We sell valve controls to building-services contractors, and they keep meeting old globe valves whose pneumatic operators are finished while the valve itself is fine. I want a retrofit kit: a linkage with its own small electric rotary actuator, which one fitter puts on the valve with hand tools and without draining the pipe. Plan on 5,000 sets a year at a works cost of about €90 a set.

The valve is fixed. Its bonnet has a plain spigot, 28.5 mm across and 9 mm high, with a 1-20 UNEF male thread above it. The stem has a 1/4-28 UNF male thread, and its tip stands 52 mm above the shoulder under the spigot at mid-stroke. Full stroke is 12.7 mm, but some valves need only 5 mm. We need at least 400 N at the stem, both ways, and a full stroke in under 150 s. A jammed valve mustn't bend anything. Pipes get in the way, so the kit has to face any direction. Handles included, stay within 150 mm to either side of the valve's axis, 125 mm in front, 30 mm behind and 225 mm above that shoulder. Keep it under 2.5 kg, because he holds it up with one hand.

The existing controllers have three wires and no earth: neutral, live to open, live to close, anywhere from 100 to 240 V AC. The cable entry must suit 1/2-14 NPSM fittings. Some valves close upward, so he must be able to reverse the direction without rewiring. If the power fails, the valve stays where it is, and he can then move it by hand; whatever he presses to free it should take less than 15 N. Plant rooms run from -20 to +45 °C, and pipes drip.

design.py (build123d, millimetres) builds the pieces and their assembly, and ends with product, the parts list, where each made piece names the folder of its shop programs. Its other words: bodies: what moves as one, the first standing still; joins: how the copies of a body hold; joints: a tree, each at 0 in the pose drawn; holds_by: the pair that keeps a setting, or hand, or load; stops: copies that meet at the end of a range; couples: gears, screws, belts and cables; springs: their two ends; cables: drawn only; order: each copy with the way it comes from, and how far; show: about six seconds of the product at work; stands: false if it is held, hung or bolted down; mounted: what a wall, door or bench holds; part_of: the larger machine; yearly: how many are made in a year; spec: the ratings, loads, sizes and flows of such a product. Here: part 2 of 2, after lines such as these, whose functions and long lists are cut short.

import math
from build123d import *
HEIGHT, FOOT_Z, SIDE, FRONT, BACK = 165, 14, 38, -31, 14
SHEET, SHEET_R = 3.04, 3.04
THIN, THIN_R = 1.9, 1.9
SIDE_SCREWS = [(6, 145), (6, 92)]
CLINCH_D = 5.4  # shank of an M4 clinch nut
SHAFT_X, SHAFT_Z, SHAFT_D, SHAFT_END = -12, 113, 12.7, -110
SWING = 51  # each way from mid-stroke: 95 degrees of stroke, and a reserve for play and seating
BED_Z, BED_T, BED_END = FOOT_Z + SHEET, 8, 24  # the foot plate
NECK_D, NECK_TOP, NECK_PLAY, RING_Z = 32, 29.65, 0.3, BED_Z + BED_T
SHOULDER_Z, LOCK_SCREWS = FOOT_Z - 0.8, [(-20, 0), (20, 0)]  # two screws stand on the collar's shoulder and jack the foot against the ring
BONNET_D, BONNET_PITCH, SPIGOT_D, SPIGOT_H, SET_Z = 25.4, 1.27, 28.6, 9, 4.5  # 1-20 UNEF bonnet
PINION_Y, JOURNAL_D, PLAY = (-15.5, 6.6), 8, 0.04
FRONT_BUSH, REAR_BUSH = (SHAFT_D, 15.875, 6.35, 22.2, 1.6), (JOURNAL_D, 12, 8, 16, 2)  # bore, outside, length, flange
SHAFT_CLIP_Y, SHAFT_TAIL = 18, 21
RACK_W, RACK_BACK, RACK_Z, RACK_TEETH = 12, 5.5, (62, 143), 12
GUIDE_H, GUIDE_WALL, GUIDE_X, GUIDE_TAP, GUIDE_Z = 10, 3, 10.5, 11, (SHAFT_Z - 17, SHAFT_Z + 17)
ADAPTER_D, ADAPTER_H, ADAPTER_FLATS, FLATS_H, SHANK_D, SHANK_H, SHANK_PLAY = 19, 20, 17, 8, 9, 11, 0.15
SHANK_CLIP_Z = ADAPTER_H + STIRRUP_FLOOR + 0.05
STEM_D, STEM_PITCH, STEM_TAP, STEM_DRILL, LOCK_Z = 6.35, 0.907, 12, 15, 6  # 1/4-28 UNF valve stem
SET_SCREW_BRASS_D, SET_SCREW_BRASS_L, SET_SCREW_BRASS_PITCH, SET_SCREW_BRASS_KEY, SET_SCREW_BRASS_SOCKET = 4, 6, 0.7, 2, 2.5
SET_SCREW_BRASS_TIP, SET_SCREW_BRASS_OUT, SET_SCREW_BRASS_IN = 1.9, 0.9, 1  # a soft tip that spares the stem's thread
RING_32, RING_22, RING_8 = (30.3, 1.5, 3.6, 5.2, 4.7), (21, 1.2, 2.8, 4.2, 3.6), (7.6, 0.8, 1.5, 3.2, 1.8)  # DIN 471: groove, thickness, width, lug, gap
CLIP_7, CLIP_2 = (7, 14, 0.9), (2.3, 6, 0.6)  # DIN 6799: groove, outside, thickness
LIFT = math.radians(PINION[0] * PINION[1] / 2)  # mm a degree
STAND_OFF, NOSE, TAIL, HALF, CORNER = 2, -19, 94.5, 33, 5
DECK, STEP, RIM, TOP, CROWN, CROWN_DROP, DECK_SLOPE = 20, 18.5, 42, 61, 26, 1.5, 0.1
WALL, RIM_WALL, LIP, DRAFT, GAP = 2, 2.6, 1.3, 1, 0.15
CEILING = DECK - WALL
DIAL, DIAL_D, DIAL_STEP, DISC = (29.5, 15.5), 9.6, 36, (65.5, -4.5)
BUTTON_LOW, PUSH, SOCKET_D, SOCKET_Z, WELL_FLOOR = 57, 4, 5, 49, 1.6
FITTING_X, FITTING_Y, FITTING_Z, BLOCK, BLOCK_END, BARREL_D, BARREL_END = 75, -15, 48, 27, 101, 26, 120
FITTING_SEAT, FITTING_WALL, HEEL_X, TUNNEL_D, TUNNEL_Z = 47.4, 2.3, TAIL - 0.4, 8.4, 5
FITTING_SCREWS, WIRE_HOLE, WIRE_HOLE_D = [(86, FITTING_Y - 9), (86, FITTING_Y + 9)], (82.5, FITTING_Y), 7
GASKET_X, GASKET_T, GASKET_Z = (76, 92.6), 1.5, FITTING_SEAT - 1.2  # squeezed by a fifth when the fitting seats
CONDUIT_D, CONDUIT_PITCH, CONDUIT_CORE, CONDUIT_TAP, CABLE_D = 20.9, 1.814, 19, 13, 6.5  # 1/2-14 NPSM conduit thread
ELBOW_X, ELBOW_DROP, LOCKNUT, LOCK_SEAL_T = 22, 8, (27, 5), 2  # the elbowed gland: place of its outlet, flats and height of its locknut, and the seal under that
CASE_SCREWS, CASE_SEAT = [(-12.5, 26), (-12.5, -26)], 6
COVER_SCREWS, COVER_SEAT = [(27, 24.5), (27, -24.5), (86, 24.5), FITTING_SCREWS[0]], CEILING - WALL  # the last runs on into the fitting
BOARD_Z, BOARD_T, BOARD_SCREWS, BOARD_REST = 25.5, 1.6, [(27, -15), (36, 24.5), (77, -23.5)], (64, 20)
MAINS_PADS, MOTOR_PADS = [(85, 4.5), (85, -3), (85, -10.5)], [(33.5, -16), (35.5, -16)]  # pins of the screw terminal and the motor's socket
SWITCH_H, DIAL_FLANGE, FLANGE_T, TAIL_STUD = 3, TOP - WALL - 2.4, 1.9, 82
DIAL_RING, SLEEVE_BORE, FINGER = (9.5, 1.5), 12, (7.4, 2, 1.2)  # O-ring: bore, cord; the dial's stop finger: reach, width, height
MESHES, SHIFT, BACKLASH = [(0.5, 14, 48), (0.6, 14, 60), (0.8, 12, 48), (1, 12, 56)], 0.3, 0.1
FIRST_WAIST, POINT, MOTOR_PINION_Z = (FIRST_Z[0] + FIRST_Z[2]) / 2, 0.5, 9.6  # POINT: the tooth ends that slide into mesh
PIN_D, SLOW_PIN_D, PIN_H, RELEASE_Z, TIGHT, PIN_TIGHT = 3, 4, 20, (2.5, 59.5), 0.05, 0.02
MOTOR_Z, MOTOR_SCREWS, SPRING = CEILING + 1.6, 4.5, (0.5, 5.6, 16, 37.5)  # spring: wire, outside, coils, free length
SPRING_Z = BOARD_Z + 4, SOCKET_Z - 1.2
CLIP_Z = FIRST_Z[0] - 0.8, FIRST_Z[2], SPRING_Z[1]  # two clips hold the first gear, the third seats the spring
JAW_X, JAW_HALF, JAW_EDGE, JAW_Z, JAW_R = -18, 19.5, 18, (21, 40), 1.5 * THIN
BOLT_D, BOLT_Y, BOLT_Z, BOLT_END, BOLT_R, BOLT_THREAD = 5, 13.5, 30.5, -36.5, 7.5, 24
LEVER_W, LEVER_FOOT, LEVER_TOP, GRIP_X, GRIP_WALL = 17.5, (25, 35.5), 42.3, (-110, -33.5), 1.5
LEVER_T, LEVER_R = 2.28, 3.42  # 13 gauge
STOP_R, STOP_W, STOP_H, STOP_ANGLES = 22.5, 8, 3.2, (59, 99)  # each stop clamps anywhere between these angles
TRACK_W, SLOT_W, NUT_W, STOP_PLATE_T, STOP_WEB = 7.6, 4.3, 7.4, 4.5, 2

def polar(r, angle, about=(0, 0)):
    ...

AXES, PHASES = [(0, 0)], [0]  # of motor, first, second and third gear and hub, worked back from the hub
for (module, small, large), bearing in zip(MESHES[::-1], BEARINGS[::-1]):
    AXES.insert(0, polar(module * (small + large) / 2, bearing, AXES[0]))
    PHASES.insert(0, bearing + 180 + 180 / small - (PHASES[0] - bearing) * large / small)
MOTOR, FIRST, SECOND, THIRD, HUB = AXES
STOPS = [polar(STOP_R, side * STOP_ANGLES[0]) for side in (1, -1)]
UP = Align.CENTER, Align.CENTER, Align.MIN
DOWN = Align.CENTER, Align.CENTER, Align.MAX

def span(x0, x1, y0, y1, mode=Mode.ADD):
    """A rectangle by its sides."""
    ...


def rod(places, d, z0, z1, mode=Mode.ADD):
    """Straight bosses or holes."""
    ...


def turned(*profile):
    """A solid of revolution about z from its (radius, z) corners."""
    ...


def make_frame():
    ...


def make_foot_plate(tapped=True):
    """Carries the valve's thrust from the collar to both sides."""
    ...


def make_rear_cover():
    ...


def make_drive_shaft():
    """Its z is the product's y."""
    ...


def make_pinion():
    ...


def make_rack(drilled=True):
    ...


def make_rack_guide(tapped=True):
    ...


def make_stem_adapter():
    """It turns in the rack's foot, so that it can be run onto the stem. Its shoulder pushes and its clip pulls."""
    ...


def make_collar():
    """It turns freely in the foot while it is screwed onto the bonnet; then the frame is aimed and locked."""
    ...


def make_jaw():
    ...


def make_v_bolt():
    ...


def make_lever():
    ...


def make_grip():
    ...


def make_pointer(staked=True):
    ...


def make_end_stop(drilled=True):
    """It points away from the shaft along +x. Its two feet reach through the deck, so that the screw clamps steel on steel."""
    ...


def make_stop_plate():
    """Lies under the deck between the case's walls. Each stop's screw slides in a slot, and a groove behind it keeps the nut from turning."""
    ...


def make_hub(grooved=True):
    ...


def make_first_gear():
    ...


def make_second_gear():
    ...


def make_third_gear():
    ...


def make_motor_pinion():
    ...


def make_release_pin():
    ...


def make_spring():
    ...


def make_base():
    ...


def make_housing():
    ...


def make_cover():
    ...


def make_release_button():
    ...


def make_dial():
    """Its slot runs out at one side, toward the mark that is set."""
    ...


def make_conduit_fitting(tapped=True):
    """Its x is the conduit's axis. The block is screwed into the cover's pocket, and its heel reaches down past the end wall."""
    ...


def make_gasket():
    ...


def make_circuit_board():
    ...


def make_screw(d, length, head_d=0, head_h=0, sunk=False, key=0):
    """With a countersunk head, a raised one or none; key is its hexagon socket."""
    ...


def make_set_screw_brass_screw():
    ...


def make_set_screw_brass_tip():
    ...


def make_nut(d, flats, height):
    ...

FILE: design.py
def make_lock_nut():
    with BuildPart() as nut:
        add(make_nut(5, 8, 4.7))
        add(turned((2.5, 4.7), (3.75, 4.7), (3.2, 6.2), (2.5, 6.2)))
    return nut.part


def make_clinch_nut():
    return turned((2, -0.9), (CLINCH_D / 2, -0.9), (CLINCH_D / 2, 0), (3.95, 0), (3.95, 2), (2, 2))

def make_washer(bore, outside, thickness):
    return turned((bore / 2, 0), (outside / 2, 0), (outside / 2, thickness), (bore / 2, thickness))


def make_bush(bore, outside, length, flange, thickness):
    return turned((bore / 2, thickness - length), (outside / 2, thickness - length), (outside / 2, 0), (flange / 2, 0), (flange / 2, thickness), (bore / 2, thickness))


def make_dowel(d):
    return turned((0, 0), (d / 2, 0), (d / 2, PIN_H), (0, PIN_H))


def make_circlip(groove, thickness, width, lug, gap):
    with BuildPart() as ring:
        with BuildSketch():
            with Locations((0, 0.2 * width)):
                Circle(groove / 2 + 0.8 * width)
            span(-gap / 2 - 0.9 * lug, gap / 2 + 0.9 * lug, -groove, -0.3 * groove)
            Circle(groove / 2 + lug, mode=Mode.INTERSECT)
            Circle(groove / 2, mode=Mode.SUBTRACT)
            span(-gap / 2, gap / 2, -2 * groove, 0, Mode.SUBTRACT)
            with Locations(*[polar((groove + lug) / 2, side * math.degrees((gap + lug) / (groove + lug)) - 90) for side in (1, -1)]):
                Circle(0.2 * lug, mode=Mode.SUBTRACT)
        extrude(amount=thickness)
    return ring.part


def make_e_clip(groove, outside, thickness):
    with BuildPart() as clip:
        add(make_washer(groove, outside, thickness))
        Box(outside, 0.84 * groove, 2, align=(Align.MIN, Align.CENTER, Align.CENTER), mode=Mode.SUBTRACT)
    return clip.part


def make_o_ring(bore, cord):
    return Torus((bore + cord) / 2, cord / 2)


def make_gear_motor():
    with BuildPart() as motor:
        Box(12, 10, 9, align=DOWN)
        with BuildSketch(Plane.XY.offset(-9)):
            Circle(6)
            Rectangle(13, 10, mode=Mode.INTERSECT)
        extrude(amount=-15)
        with Locations((-4, 0, -24), (4, 0, -24)):
            Box(0.4, 1.8, 3, align=DOWN)
        rod([HUB], 4, 0, 0.8)
        rod([HUB], 3.06, -4.6, 1, Mode.SUBTRACT)
        rod([(-MOTOR_SCREWS, 0), (MOTOR_SCREWS, 0)], 1.6, -2, 0, Mode.SUBTRACT)
    return motor.part


def make_motor_shaft():
    with BuildPart() as shaft:
        rod([HUB], 3, -4.5, 10)
        with Locations((0, 2.5, 1)):
            Box(3, 3, 10, align=UP, mode=Mode.SUBTRACT)
    return shaft.part


def make_direction_switch():
    with BuildPart() as switch:
        Box(7.3, 7.1, SWITCH_H, align=UP)
        rod([HUB], 3.7, 0.8, SWITCH_H, Mode.SUBTRACT)
    return switch.part


def make_switch_rotor():
    with BuildPart() as rotor:
        rod([HUB], 3.6, 0.8, SWITCH_H)
        with Locations((0, 0, SWITCH_H)), PolarLocations(0, 2, 0, 180):
            Box(1, 2.9, 1.5, align=DOWN, mode=Mode.SUBTRACT)
    return rotor.part


def make_gland_body():
    """An elbow. Its nipple runs along z, and its outlet leaves along -y."""
    end = ELBOW_DROP + 18
    with BuildPart() as body:
        rod([HUB], CONDUIT_D, -10, ELBOW_X)
        for y, d, mode in ((12, 22, Mode.ADD), (6, 11, Mode.SUBTRACT), (-ELBOW_DROP - 9, 14, Mode.SUBTRACT)):
            with Locations(Plane((0, y, ELBOW_X), z_dir=(0, -1, 0))):
                Cylinder(d / 2, y + end, align=UP, mode=mode)
        rod([HUB], 10, -10, ELBOW_X, Mode.SUBTRACT)
    return body.part


def make_gland_seal():  # as squeezed on the cable
    return turned((CABLE_D / 2, 9), (7, 9), (7, 18.5), (5, 22), (CABLE_D / 2, 22))


def make_gland_nut():
    with BuildPart() as nut:
        rod([HUB], 27, 5, 25)
        fillet(nut.edges().sort_by(Axis.Z)[-1], 5)
        fillet(nut.edges().sort_by(Axis.Z)[0], 2)
        with PolarLocations(13.7, 16), Locations((0, 0, 8)):
            Cylinder(1.1, 20, align=UP, mode=Mode.SUBTRACT)
        add(turned((0, 5), (11, 5), (11, 18.5), (7, 18.5), (5, 22), (4, 22), (4, 25), (0, 25)), mode=Mode.SUBTRACT)
    return nut.part


ACTUATOR = Pos(SHAFT_X, FRONT - STAND_OFF, SHAFT_Z) * Rot(90, 0, 0)
TO_FRONT, TO_BACK, TO_LEFT, TO_RIGHT, OVER = Rot(90, 0, 0), Rot(-90, 0, 0), Rot(0, -90, 0), Rot(0, 90, 0), Rot(180, 0, 0)
ADAPTER_Z = RACK_Z[0] - ADAPTER_H
BOARD_TOP = BOARD_Z + BOARD_T


def on(at, z=0, turn=0):
    """A place on the actuator."""
    return ACTUATOR * Pos(*at, z) * Rot(0, 0, turn)


def point(x, y, z):
    """A point of the actuator in the product's frame."""
    return list((ACTUATOR * Pos(x, y, z)).position)


if __name__ == "__main__":
    guide, stop = make_rack_guide(), make_end_stop()
    sunk_screw, button_screw, clamp_nut = make_screw(4, 12, 8.96, sunk=True, key=2.5), make_screw(4, 10, 7.6, 2.2, key=2.5), make_lock_nut()
    gland = ACTUATOR * Pos(BARREL_END, FITTING_Y, FITTING_Z) * TO_RIGHT
    outlet = gland * Pos(0, -ELBOW_DROP, ELBOW_X) * TO_FRONT
    on_stem = Pos(0, STEM_D / 2, ADAPTER_Z + LOCK_Z) * TO_BACK
    assembly = Compound(children=[
        Location() * make_frame(),  # Frame-1
        Pos(0, 0, BED_Z) * make_foot_plate(),  # Foot plate-1
        Location() * make_rear_cover(),  # Rear cover-1
        *[Pos(SHEET - SIDE + THIN, *at) * TO_RIGHT * make_clinch_nut() for at in SIDE_SCREWS],  # Clinch nut
        Location() * make_collar(),  # Collar-1
        Pos(0, 0, RING_Z) * Rot(0, 0, 180) * make_circlip(*RING_32),  # Retaining ring-1
        Pos(0, SPIGOT_D / 2 + 6, SET_Z) * TO_BACK * make_screw(5, 6, key=2.5),  # Collar set screw-1
        *[Pos(*at, SHOULDER_Z + 8) * make_screw(4, 8, key=2) for at in LOCK_SCREWS],  # Lock screw
        Pos(SHAFT_X, FRONT, SHAFT_Z) * TO_FRONT * make_bush(*FRONT_BUSH),  # Front bush-1
        Pos(SHAFT_X, BACK + THIN, SHAFT_Z) * TO_BACK * make_bush(*REAR_BUSH),  # Rear bush-1
        Pos(SHAFT_X, 0, SHAFT_Z) * TO_BACK * make_drive_shaft(),  # Drive shaft-1
        Pos(SHAFT_X, PINION_Y[0], SHAFT_Z) * TO_BACK * make_pinion(),  # Pinion-1
        *[Pos(SHAFT_X, PINION_Y[1] + 1.6 * k, SHAFT_Z) * TO_BACK * make_washer(8.4, 16, 1.6) for k in range(2)],  # Thrust washer
        Pos(SHAFT_X, SHAFT_CLIP_Y, SHAFT_Z) * TO_BACK * make_circlip(*RING_8),  # Shaft circlip-1
        Location() * make_rack(),  # Rack-1
        *[Pos(0, 0, z) * guide for z in GUIDE_Z],  # Rack guide
        Pos(0, 0, ADAPTER_Z) * make_stem_adapter(),  # Stem adapter-1
        Pos(0, 0, ADAPTER_Z + SHANK_CLIP_Z) * Rot(0, 0, -90) * make_e_clip(*CLIP_7),  # Adapter clip-1
        on_stem * make_set_screw_brass_screw(),  # Stem set screw-1
        on_stem * make_set_screw_brass_tip(),  # Set screw tip-1
        *[Pos(GUIDE_X, FRONT, z) * TO_FRONT * sunk_screw for z in GUIDE_Z],  # Guide screw
        *[Pos(-SIDE, *at) * TO_LEFT * make_screw(4, 8, 8.96, sunk=True, key=2.5) for at in SIDE_SCREWS],  # Side screw
        *[Pos(GUIDE_X, BACK + THIN, z) * TO_BACK * button_screw for z in GUIDE_Z],  # Rear screw
        on((TAIL_STUD, 0), -STAND_OFF) * make_screw(6, 10, 10, 6, key=5),  # Anti-rotation stud-1
        on((TAIL_STUD, 0), -STAND_OFF - SHEET) * OVER * make_nut(6, 10, 5.2),  # Stud nut-1
        ACTUATOR * make_base(),  # Base-1
        ACTUATOR * make_housing(),  # Housing-1
        ACTUATOR * make_cover(),  # Cover-1
        *[on(at, CASE_SEAT) * OVER * make_screw(2.9, 9.5, 5.5, 2.4) for at in CASE_SCREWS],  # Case screw
        *[on(at, COVER_SEAT) * OVER * make_screw(2.9, 38, 5.5, 2.4) for at in COVER_SCREWS],  # Cover screw
        on(MOTOR, MOTOR_Z) * OVER * make_gear_motor(),  # Gear motor-1
        on(MOTOR, MOTOR_Z, PHASES[0]) * OVER * make_motor_shaft(),  # Motor shaft-1
        *[on(polar(MOTOR_SCREWS, a, MOTOR), CEILING) * OVER * make_screw(1.6, 3, 3.2, 1.3) for a in (0, 180)],  # Motor screw
        on(MOTOR, MOTOR_PINION_Z, PHASES[0]) * make_motor_pinion(),  # Motor pinion-1

        on(FIRST, 0, PHASES[1]) * make_first_gear(),  # First gear-1
        on(SECOND, 0, PHASES[2]) * make_second_gear(),  # Second gear-1
        on(THIRD, 0, PHASES[3]) * make_third_gear(),  # Third gear-1
        ACTUATOR * make_hub(),  # Output hub-1
        on(SECOND) * make_dowel(PIN_D),  # Second gear pin-1
        on(THIRD) * make_dowel(SLOW_PIN_D),  # Third gear pin-1
        on(FIRST) * make_release_pin(),  # Release pin-1

        *[on(FIRST, z) * make_e_clip(*CLIP_2) for z in CLIP_Z],  # Release clip
        on(FIRST, SPRING_Z[0]) * make_spring(),  # Release spring-1
        ACTUATOR * make_release_button(),  # Release button-1
        on(FIRST, BUTTON_LOW - PUSH - WELL_FLOOR - 0.6) * make_washer(SOCKET_D - 0.3, 2 * SOCKET_D, 0.25),  # Button ring-1
        on(HUB, BOARD_Z) * make_circuit_board(),  # Circuit board-1
        *[on(at, BOARD_TOP) * make_screw(2.2, 6.5, 4.2, 1.8) for at in BOARD_SCREWS],  # Board screw
        on(DIAL, BOARD_TOP) * make_direction_switch(),  # Direction switch-1
        on(DIAL, BOARD_TOP, -DIAL_STEP) * make_switch_rotor(),  # Switch rotor-1
        on(DIAL, 0, -DIAL_STEP) * make_dial(),  # Dial-1
        on(DIAL, TOP - WALL - 1) * make_o_ring(*DIAL_RING),  # Dial O-ring-1
        on(HUB, GASKET_Z) * make_gasket(),  # Fitting gasket-1
        on(FITTING_SCREWS[1], GASKET_Z - WALL) * OVER * make_screw(2.9, 13, 5.5, 2.4),  # Fitting screw-1
        on((0, FITTING_Y), FITTING_Z) * make_conduit_fitting(),  # Conduit fitting-1
        gland * make_gland_body(),  # Gland body-1
        gland * make_washer(CONDUIT_D, BARREL_D, LOCK_SEAL_T),  # Locknut seal-1
        gland * Pos(0, 0, LOCK_SEAL_T) * make_nut(CONDUIT_D, *LOCKNUT),  # Gland locknut-1
        outlet * make_gland_seal(),  # Gland seal-1
        outlet * make_gland_nut(),  # Gland nut-1
        on(HUB, CEILING) * make_stop_plate(),  # Stop plate-1
        *[on(at, DECK, side * STOP_ANGLES[0]) * stop for at, side in zip(STOPS, (1, -1))],  # End stop
        *[on(at, DECK + STOP_H) * make_screw(4, 12, 7.6, 2.2, key=2.5) for at in STOPS],  # Stop screw
        *[on(at, CEILING - STOP_WEB, side * STOP_ANGLES[0] + 90) * OVER * make_nut(4, 7, 3.2) for at, side in zip(STOPS, (1, -1))],  # Stop nut
        ACTUATOR * make_jaw(),  # Clamp jaw-1
        on(HUB, JAW_Z[0] + THIN, 90) * make_circlip(*RING_22),  # Hub circlip-1
        on(HUB, BOLT_Z) * make_v_bolt(),  # V-bolt-1
        *[on((JAW_X - LEVER_T, y), BOLT_Z) * TO_LEFT * clamp_nut for y in (BOLT_Y, -BOLT_Y)],  # Clamp nut
        ACTUATOR * make_lever(),  # Lever-1
        ACTUATOR * make_grip(),  # Grip-1
        on(HUB, JAW_Z[1]) * make_pointer(),  # Pointer-1
    ])


def made(folder, material, finish, **more):
    return {"folder": folder, "material": material, "finish": finish, **more}


def thread(male, d, pitch, start, end):
    return {"male": male, "d": d, "pitch": pitch, "from": list(start), "to": list(end)}


def hinge(name, at, parent="frame", **more):
    return {"name": name, "type": "hinge", "on": parent, "moves": name, "at": point(*at, DECK), "axis": OUT, **more}


def put(way, travel, *pieces):
    """One step of assembly; a name without a number stands for its only copy."""
    return {"put": [p if p[0] == "@" or p[-1].isdigit() else p + "-1" for p in pieces], "from": way, "travel": travel}


def copies(name, count):
    return [f"{name}-{k + 1}" for k in range(count)]


def wire(d, finish, *through):
    return {"d": d, "finish": finish, "through": [["frame", point(*at), [x, -z, y]] for at, (x, y, z) in through]}


OUT, IN, LEFT, RIGHT, ABOVE, BELOW = [0, -1, 0], [0, 1, 0], [-1, 0, 0], [1, 0, 0], [0, 0, 1], [0, 0, -1]
REDUCTION = math.prod(large / small for _, small, large in MESHES)
GREY, ORANGE, BLACK = "#a4b6bc plastic", "#f5781e plastic", "#161a18 plastic"
GEAR_MOTOR, SWITCH, GLAND = "DC gear motor 12 x 10 mm, 6 V 0.6 W, 60 rpm, 0.045 N m", "rotary code switch 7 x 7 mm with detents, 24 V 0.1 A", "elbowed cable gland 1/2 NPSM with ribbed nut, locknut and seal, cable 5 to 8 mm, nylon"
SOFT_SCREW = "set screw with brass tip M4 x 6, socket 2"
CLIP = {"material": "spring steel", "finish": "blackened steel", "flexible": True}
BRONZE = {"material": "sintered bronze, oil-soaked", "finish": "bronze"}
JACKET = (BARREL_END + ELBOW_X, FITTING_Y - 10, FITTING_Z)  # the lead's jacket ends in the gland's outlet, and only the cores turn the corner

product = {
    "name": "Globe valve retrofit linkage with rotary actuator",
    "yearly": 5000,
    "pieces": {
        "Frame": made("frame", "stainless steel 304", "stainless steel"),
        "Foot plate": made("foot_plate", "stainless steel 304", "stainless steel"),
        "Rear cover": made("rear_cover", "stainless steel 304", "stainless steel"),
        "Collar": made("collar", "brass C360", "brass"),
        "Drive shaft": made("drive_shaft", "brass C360", "brass"),
        "Pinion": made("pinion", "sintered steel", "steel"),
        "Rack": made("rack", "sintered steel", "steel"),
        "Rack guide": made("rack_guide", "sintered bronze", "bronze"),
        "Stem adapter": made("stem_adapter", "brass C360", "brass"),
        "Base": made("base", "PC-ABS V0", GREY),
        "Housing": made("housing", "PC-ABS V0", GREY),
        "Cover": made("cover", "PC-ABS V0", ORANGE),
        "Motor pinion": made("motor_pinion", "PA6", "white plastic"),
        "First gear": made("first_gear", "acetal (POM)", "white plastic"),
        "Second gear": made("second_gear", "sintered steel", "steel"),
        "Third gear": made("third_gear", "sintered steel", "steel"),
        "Output hub": made("output_hub", "sintered steel", "steel"),
        "Release pin": made("release_pin", "stainless steel 303", "stainless steel"),
        "Release spring": made("release_spring", "stainless steel 304", "stainless steel"),
        "Release button": made("release_button", "PA6 V0", BLACK),
        "Circuit board": made("circuit_board", "FR4", "green"),
        "Dial": made("dial", "PC-ABS V0", BLACK),
        "Conduit fitting": made("conduit_fitting", "PA6 V0", BLACK),
        "Fitting gasket": made("fitting_gasket", "rubber EPDM", "black rubber"),
        "End stop": made("end_stop", "sintered steel", "steel"),
        "Stop plate": made("stop_plate", "sintered steel", "steel"),
        "Clamp jaw": made("clamp_jaw", "steel C45", "zinc steel"),
        "V-bolt": made("v_bolt", "alloy steel 42CrMo4", "zinc steel"),
        "Lever": made("lever", "steel C45", "zinc steel"),
        "Grip": made("grip", "PVC", BLACK),  # printed "max. 80 N" in white
        "Pointer": made("pointer", "PC-ABS V0", "#f9941e plastic", set=True),
        "Retaining ring": {"bought": "shaft circlip DIN 471 32 x 1.5, groove 30.3 x 1.6", "grams": 3.5, **CLIP},
        "Hub circlip": {"bought": "shaft circlip DIN 471 22 x 1.2, groove 21 x 1.3", "grams": 1.5, **CLIP},
        "Shaft circlip": {"bought": "shaft circlip DIN 471 8 x 0.8, groove 7.6 x 0.9", "grams": 0.2, **CLIP},
        "Front bush": {"bought": "flanged sintered bush 12.7 x 15.875 x 6.35, flange 22.2 x 1.6", "grams": 5, **BRONZE},
        "Rear bush": {"bought": "flanged sintered bush 8 x 12 x 8, flange 16 x 2", "grams": 4.5, **BRONZE},
        "Second gear pin": {"bought": "ISO2338 3x20"},
        "Third gear pin": {"bought": "ISO2338 4x20"},
        "Thrust washer": {"bought": "ISO7089 M8"},
        "Release clip": {"bought": "DIN6799 2.3"},
        "Collar set screw": {"bought": "ISO4026 M5x6"},
        "Lock screw": {"bought": "ISO4026 M4x8"},  # tightened to 1 N m, for 1.2 kN each
        "Stem set screw": {"bought": SOFT_SCREW, "material": "steel, 45H", "finish": "black steel", "grams": 0.3, "threads": [thread(True, SET_SCREW_BRASS_D, SET_SCREW_BRASS_PITCH, (0, 0, SET_SCREW_BRASS_OUT), (0, 0, SET_SCREW_BRASS_L))]},
        "Set screw tip": {"bought": SOFT_SCREW, "material": "brass", "finish": "brass", "grams": 0.046},
        "Adapter clip": {"bought": "DIN6799 7"},
        "Button ring": {"bought": "push-on retaining ring 5 x 10 x 0.25, for a shaft without groove", "grams": 0.1, **CLIP},  # its sprung teeth are drawn as a plain bore
        "Dial O-ring": {"bought": "ORING 9.5x1.5"},
        "Fitting screw": {"bought": "TAPPING 2.9x13"},
        "Guide screw": {"bought": "ISO10642 M4x12"},
        "Side screw": {"bought": "ISO10642 M4x8"},
        "Rear screw": {"bought": "ISO7380 M4x10"},
        "Anti-rotation stud": {"bought": "ISO4762 M6x10"},
        "Stud nut": {"bought": "ISO4032 M6"},
        "Case screw": {"bought": "TAPPING 2.9x9.5"},
        "Cover screw": {"bought": "TAPPING 2.9x38"},
        "Board screw": {"bought": "TAPPING 2.2x6.5"},
        "Motor screw": {"bought": "ISO7045 M1.6x3"},
        "Stop screw": {"bought": "ISO7380 M4x12", "finish": "zinc steel"},  # tightened to 2 N m
        "Stop nut": {"bought": "ISO4032 M4"},
        "Clinch nut": {"bought": "CLINCH M4", "material": "hardened stainless steel", "finish": "stainless steel"},  # the grade that is made for stainless sheet
        "Clamp nut": {"bought": "ISO7040 M5"},  # tightened to 3 N m with the insert's drag, for 2.2 kN in each leg
        "Gear motor": {"bought": GEAR_MOTOR, "material": "steel", "finish": "zinc steel", "grams": 8.5, "threads": [thread(False, 1.6, 0.35, (x, 0, 0), (x, 0, -1.5)) for x in (-MOTOR_SCREWS, MOTOR_SCREWS)]},
        "Motor shaft": {"bought": GEAR_MOTOR, "material": "steel", "finish": "steel", "grams": 0.8},
        "Direction switch": {"bought": SWITCH, "material": "PA6", "finish": BLACK, "grams": 0.3},
        "Switch rotor": {"bought": SWITCH, "material": "PA6", "finish": "white plastic", "grams": 0.1},
        "Gland body": {"bought": GLAND, "material": "PA6", "finish": BLACK, "grams": 19, "threads": [thread(True, CONDUIT_D, CONDUIT_PITCH, (0, 0, 9), (0, 0, -10)), thread(True, 22, 1.5, (0, -ELBOW_DROP - 4, ELBOW_X), (0, -ELBOW_DROP - 18, ELBOW_X))]},
        "Locknut seal": {"bought": GLAND, "material": "rubber", "finish": "black rubber", "grams": 0.5},
        "Gland locknut": {"bought": GLAND, "material": "PA6", "finish": BLACK, "grams": 1.6, "threads": [thread(False, CONDUIT_D, CONDUIT_PITCH, (0, 0, 0), (0, 0, LOCKNUT[1]))]},
        "Gland seal": {"bought": GLAND, "material": "rubber", "finish": "black rubber", "grams": 2},
        "Gland nut": {"bought": GLAND, "material": "PA6", "finish": BLACK, "grams": 5, "threads": [thread(False, 22, 1.5, (0, 0, 5), (0, 0, 18.5))]},
    },
    "bodies": {
        "frame": ["Frame-1"],
        "shaft": ["Drive shaft-1", "Pinion-1", *copies("Thrust washer", 2), "Shaft circlip-1", "Output hub-1", "Clamp jaw-1", "Hub circlip-1", "V-bolt-1", *copies("Clamp nut", 2), "Lever-1", "Grip-1", "Pointer-1"],
        "collar": ["Collar-1", "Collar set screw-1", "Retaining ring-1"],
        "stem": ["Rack-1"],
        "adapter": ["Stem adapter-1", "Stem set screw-1", "Set screw tip-1", "Adapter clip-1"],
        "motor": ["Motor shaft-1", "Motor pinion-1"],
        "first": ["First gear-1"],
        "second": ["Second gear-1"],
        "third": ["Third gear-1"],
        "release": ["Release pin-1", *copies("Release clip", 3), "Release button-1", "Button ring-1"],
        "dial": ["Switch rotor-1", "Dial-1"],
    },
    "joins": [
        ["Foot plate-1", "Frame-1", "weld"],  # a 3 mm TIG fillet along each side; the beads aren't drawn
        ["Front bush-1", "Frame-1", "press"], ["Rear bush-1", "Rear cover-1", "press"],  # sold 0.03 to 0.05 over their reamed seats and drawn at size
        *[[nut, "Rear cover-1", "press"] for nut in copies("Clinch nut", 2)],
        ["Motor pinion-1", "Motor shaft-1", "press"], ["Second gear pin-1", "Base-1", "press"], ["Third gear pin-1", "Base-1", "press"],
        ["Button ring-1", "Release button-1", "clamp"], ["Set screw tip-1", "Stem set screw-1", "press"],
        ["Pointer-1", "Clamp jaw-1", "stake"],
        ["Grip-1", "Lever-1", "overmould"],
        ["Direction switch-1", "Circuit board-1", "solder"],
    ],
    "joints": [
        hinge("motor", MOTOR, range=[-SWING * REDUCTION, SWING * REDUCTION]),  # unpowered, the motor's drag behind its gearhead holds the valve
        {"name": "release", "type": "slide", "on": "frame", "moves": "release", "at": point(*FIRST, DECK), "axis": IN, "range": [0, PUSH]},
        hinge("first", FIRST, "release"),
        hinge("second", SECOND),
        hinge("third", THIRD),
        hinge("shaft", HUB, range=[-SWING, SWING]),
        {"name": "stem", "type": "slide", "on": "frame", "moves": "stem", "at": [0, 0, SHAFT_Z], "axis": ABOVE, "range": [-SWING * LIFT, SWING * LIFT]},
        {"name": "adapter", "type": "hinge", "on": "stem", "moves": "adapter", "at": [0, 0, RACK_Z[0]], "axis": ABOVE},
        {"name": "collar", "type": "hinge", "on": "frame", "moves": "collar", "at": [0, 0, BED_Z], "axis": ABOVE, "holds_by": ["Lock screw-1", "Collar-1"]},
        hinge("dial", DIAL, range=[0, 2 * DIAL_STEP], holds_by=["Direction switch-1", "Switch rotor-1"]),
    ],
    "couples": [
        {"follows": "first", "drive": "motor", "ratio": -MESHES[0][1] / MESHES[0][2], "between": ["First gear-1", "Motor pinion-1"]},  # parted by 0.6 mm while the release is pressed
        {"follows": "second", "drive": "first", "ratio": -MESHES[1][1] / MESHES[1][2], "between": ["Second gear-1", "First gear-1"]},
        {"follows": "third", "drive": "second", "ratio": -MESHES[2][1] / MESHES[2][2], "between": ["Third gear-1", "Second gear-1"]},
        {"follows": "shaft", "drive": "third", "ratio": -MESHES[3][1] / MESHES[3][2], "between": ["Output hub-1", "Third gear-1"]},
        {"follows": "stem", "drive": "shaft", "ratio": LIFT, "between": ["Rack-1", "Pinion-1"]},
    ],
    "stops": [
        {"joint": "shaft", "at": -SWING, "between": ["Clamp jaw-1", "End stop-1"]},
        {"joint": "shaft", "at": SWING, "between": ["Clamp jaw-1", "End stop-2"]},
        {"joint": "release", "at": 0, "between": ["Release clip-2", "Housing-1"]},
        {"joint": "release", "at": PUSH, "between": ["Release button-1", "Cover-1"]},
        *[{"joint": "dial", "at": at, "between": ["Dial-1", "Cover-1"]} for at in (0, 2 * DIAL_STEP)],
    ],
    "springs": [{"copy": "Release spring-1", "from": ["frame", point(*FIRST, SPRING_Z[0])], "to": ["release", point(*FIRST, SPRING_Z[1])]}],
    "cables": [
        wire(CABLE_D, "black rubber", (JACKET, (0, -1, 0)), ((JACKET[0], FITTING_Y - ELBOW_DROP - 26, FITTING_Z), (0, -1, 0)), ((JACKET[0] - 6, FITTING_Y - ELBOW_DROP - 40, FITTING_Z), (-0.7, -1, 0))),  # the 1 m lead is drawn cut short
        *[wire(2, colour, (JACKET, (0, 1, 0)), ((JACKET[0] - 8, FITTING_Y + dy, FITTING_Z), (-1, 0, 0)), ((BLOCK_END + 5, FITTING_Y + dy, FITTING_Z), (-1, 0, 0)), ((BLOCK_END - 1, FITTING_Y + dy, FITTING_Z + TUNNEL_Z), (-1, 0, 0)), ((HEEL_X - 4, FITTING_Y + dy, FITTING_Z + TUNNEL_Z), (-1, 0, 0)),
               ((WIRE_HOLE[0], FITTING_Y + dy, GASKET_Z), (0, 0, -1)), ((x - 11, y - 1, BOARD_TOP + 9), (0, 0, -1)), ((x - 4.5, y, BOARD_TOP + 4), (1, 0, 0)))  # their slack for lifting the cover isn't drawn
          for colour, dy, (x, y) in zip(("blue plastic", "brown plastic", "white plastic"), (2, 0, -2), MAINS_PADS)],
        *[wire(1, colour, ((MOTOR[0] + x, MOTOR[1], MOTOR_Z + 27), (0, 0, 1)), ((pad[0] + 2, -18, 46), (0, 0, -1)), ((*pad, BOARD_TOP + 6), (0, 0, -1))) for colour, x, pad in zip(("red plastic", "black plastic"), (4, -4), MOTOR_PADS)],
    ],
    "order": [
        put(ABOVE, 10, "Frame"),
        put(ABOVE, 20, "Foot plate"),
        put(OUT, 10, "Front bush"),
        put(OUT, 15, "Anti-rotation stud"),
        put(IN, 15, "Stud nut"),
        put(BELOW, 15, "Collar"),
        put(ABOVE, 8, "Retaining ring"),
        put(ABOVE, 12, *copies("Lock screw", 2)),
        put(IN, 12, "Collar set screw"),
        put(OUT, 60, "Drive shaft"),
        put(IN, 45, "Pinion"),
        {"group": "rack", "steps": [put(ABOVE, 10, "Rack"), put(BELOW, 15, "Stem adapter"), put(IN, 15, "Adapter clip"), put(IN, 10, "Stem set screw", "Set screw tip"), put(ABOVE, 60, *copies("Rack guide", 2))]},  # rack and guides are greased
        put(IN, 60, "@rack"),
        put(OUT, 15, *copies("Guide screw", 2)),
        *[put(IN, 20, washer) for washer in copies("Thrust washer", 2)],
        {"group": "back", "steps": [put(IN, 10, "Rear cover"), put(RIGHT, 10, *copies("Clinch nut", 2)), put(IN, 10, "Rear bush")]},
        put(IN, 60, "@back"),
        put(LEFT, 12, *copies("Side screw", 2)),
        put(IN, 15, *copies("Rear screw", 2)),
        put(IN, 6, "Shaft circlip"),
        {"group": "actuator", "steps": [
            put(OUT, 10, "Housing"),
            put(OUT, 40, "Gear motor", "Motor shaft"),
            put(IN, 25, *copies("Motor screw", 2)),
            put(IN, 20, "Motor pinion"),  # pressed with the shaft's inner end held
            put(IN, 25, "Stop plate"),
            put(OUT, 10, *copies("End stop", 2)),
            put(OUT, 15, *copies("Stop screw", 2)),
            put(IN, 20, *copies("Stop nut", 2)),
            {"group": "gears", "steps": [
                put(OUT, 10, "Base"),
                put(OUT, 25, "Second gear pin", "Third gear pin"),
                put(OUT, 25, "Output hub"),
                put(OUT, 25, "Third gear"),
                {"group": "axle", "steps": [put(OUT, 10, "Release pin"), put(IN, 20, "First gear"), put(LEFT, 8, *copies("Release clip", 2))]},
                put(OUT, 25, "@axle"),  # with silicone grease on the gear's teeth and the pin, for an easy release
                put(OUT, 20, "Second gear"),
            ]},
            put(IN, 65, "@gears"),
            put(IN, 20, *copies("Case screw", 2)),
            {"group": "clamp", "steps": [put(OUT, 10, "Clamp jaw"), put(OUT, 20, "Pointer"), put(RIGHT, 25, "V-bolt")]},  # the pegs are staked before the bolt goes in
            put(OUT, 35, "@clamp"),
            {"put": ["Hub circlip-1"], "path": [[0, -3.5, 0], [0, 0, 50]]},
            {"group": "handle", "steps": [put(LEFT, 10, "Lever"), put(LEFT, 80, "Grip")]},  # the grip is moulded in place, not pushed on
            put(LEFT, 25, "@handle"),
            put(LEFT, 20, *copies("Clamp nut", 2)),
            {"group": "board", "steps": [put(OUT, 10, "Circuit board"), put(OUT, 10, "Direction switch", "Switch rotor")]},
            put(OUT, 40, "@board"),
            put(OUT, 35, *copies("Board screw", 3)),
            put(OUT, 35, "Dial"),
            put(OUT, 10, "Dial O-ring"),  # with a film of silicone grease
            put(OUT, 35, "Release spring"),
            put(RIGHT, 8, "Release clip-3"),
            {"group": "lid", "steps": [
                put(OUT, 10, "Cover"),
                put(OUT, 15, "Release button"),
                put(IN, 15, "Button ring"),
                put(OUT, 20, "Fitting gasket"),
                {"group": "entry", "steps": [put(OUT, 10, "Conduit fitting"), put(RIGHT, 15, "Gland body", "Locknut seal", "Gland locknut", "Gland seal", "Gland nut")]},  # with the lead threaded through
                put(OUT, 30, "@entry"),
                put(IN, 20, "Fitting screw"),
            ]},
            put(OUT, 35, "@lid"),  # the motor is plugged in and the cores are screwed into the terminal just before
            put(IN, 60, *copies("Cover screw", 4)),
        ]},
        put(OUT, 90, "@actuator"),
    ],
    "show": [
        {"move": {"motor": SWING * REDUCTION}, "seconds": 1.3},
        {"move": {"dial": 2 * DIAL_STEP}, "seconds": 0.4},
        {"move": {"motor": -SWING * REDUCTION}, "seconds": 2.4},
        {"move": {"motor": 0}, "seconds": 1.3},
        {"move": {"release": PUSH}, "seconds": 0.4},
        {"move": {"release": 0}, "seconds": 0.4},
    ],
    "spec": {
        "size": [None, None, HEIGHT],
        "grams": 2040,
        "volts": 230,  # 100 to 240 V AC, double insulated
        "watts": 2,
        "work": [{"drive": "motor", "by": "motor", "out": "stem", "travel": 12.7, "newtons": 425, "rated": 22}],  # the motor's torque at the board's 70 mA cut-off
        "loads": [{"joint": "shaft", "newton_metres": 7},  # at the bridge's 91 mA limit
                  {"on": "Stem adapter-1", "newtons": 1000, "way": ABOVE, "at": [0, 0, ADAPTER_Z]},
                  {"on": "Grip-1", "newtons": 150, "way": BELOW, "at": point(sum(GRIP_X) / 2, 0, LEVER_TOP)}],
        "mates": [["Stem adapter-1", "1/4-28"], ["Collar-1", "1-20"]],
    },
    "stands": False,
    "mounted": ["Collar-1"],
    "part_of": "globe valve",
}
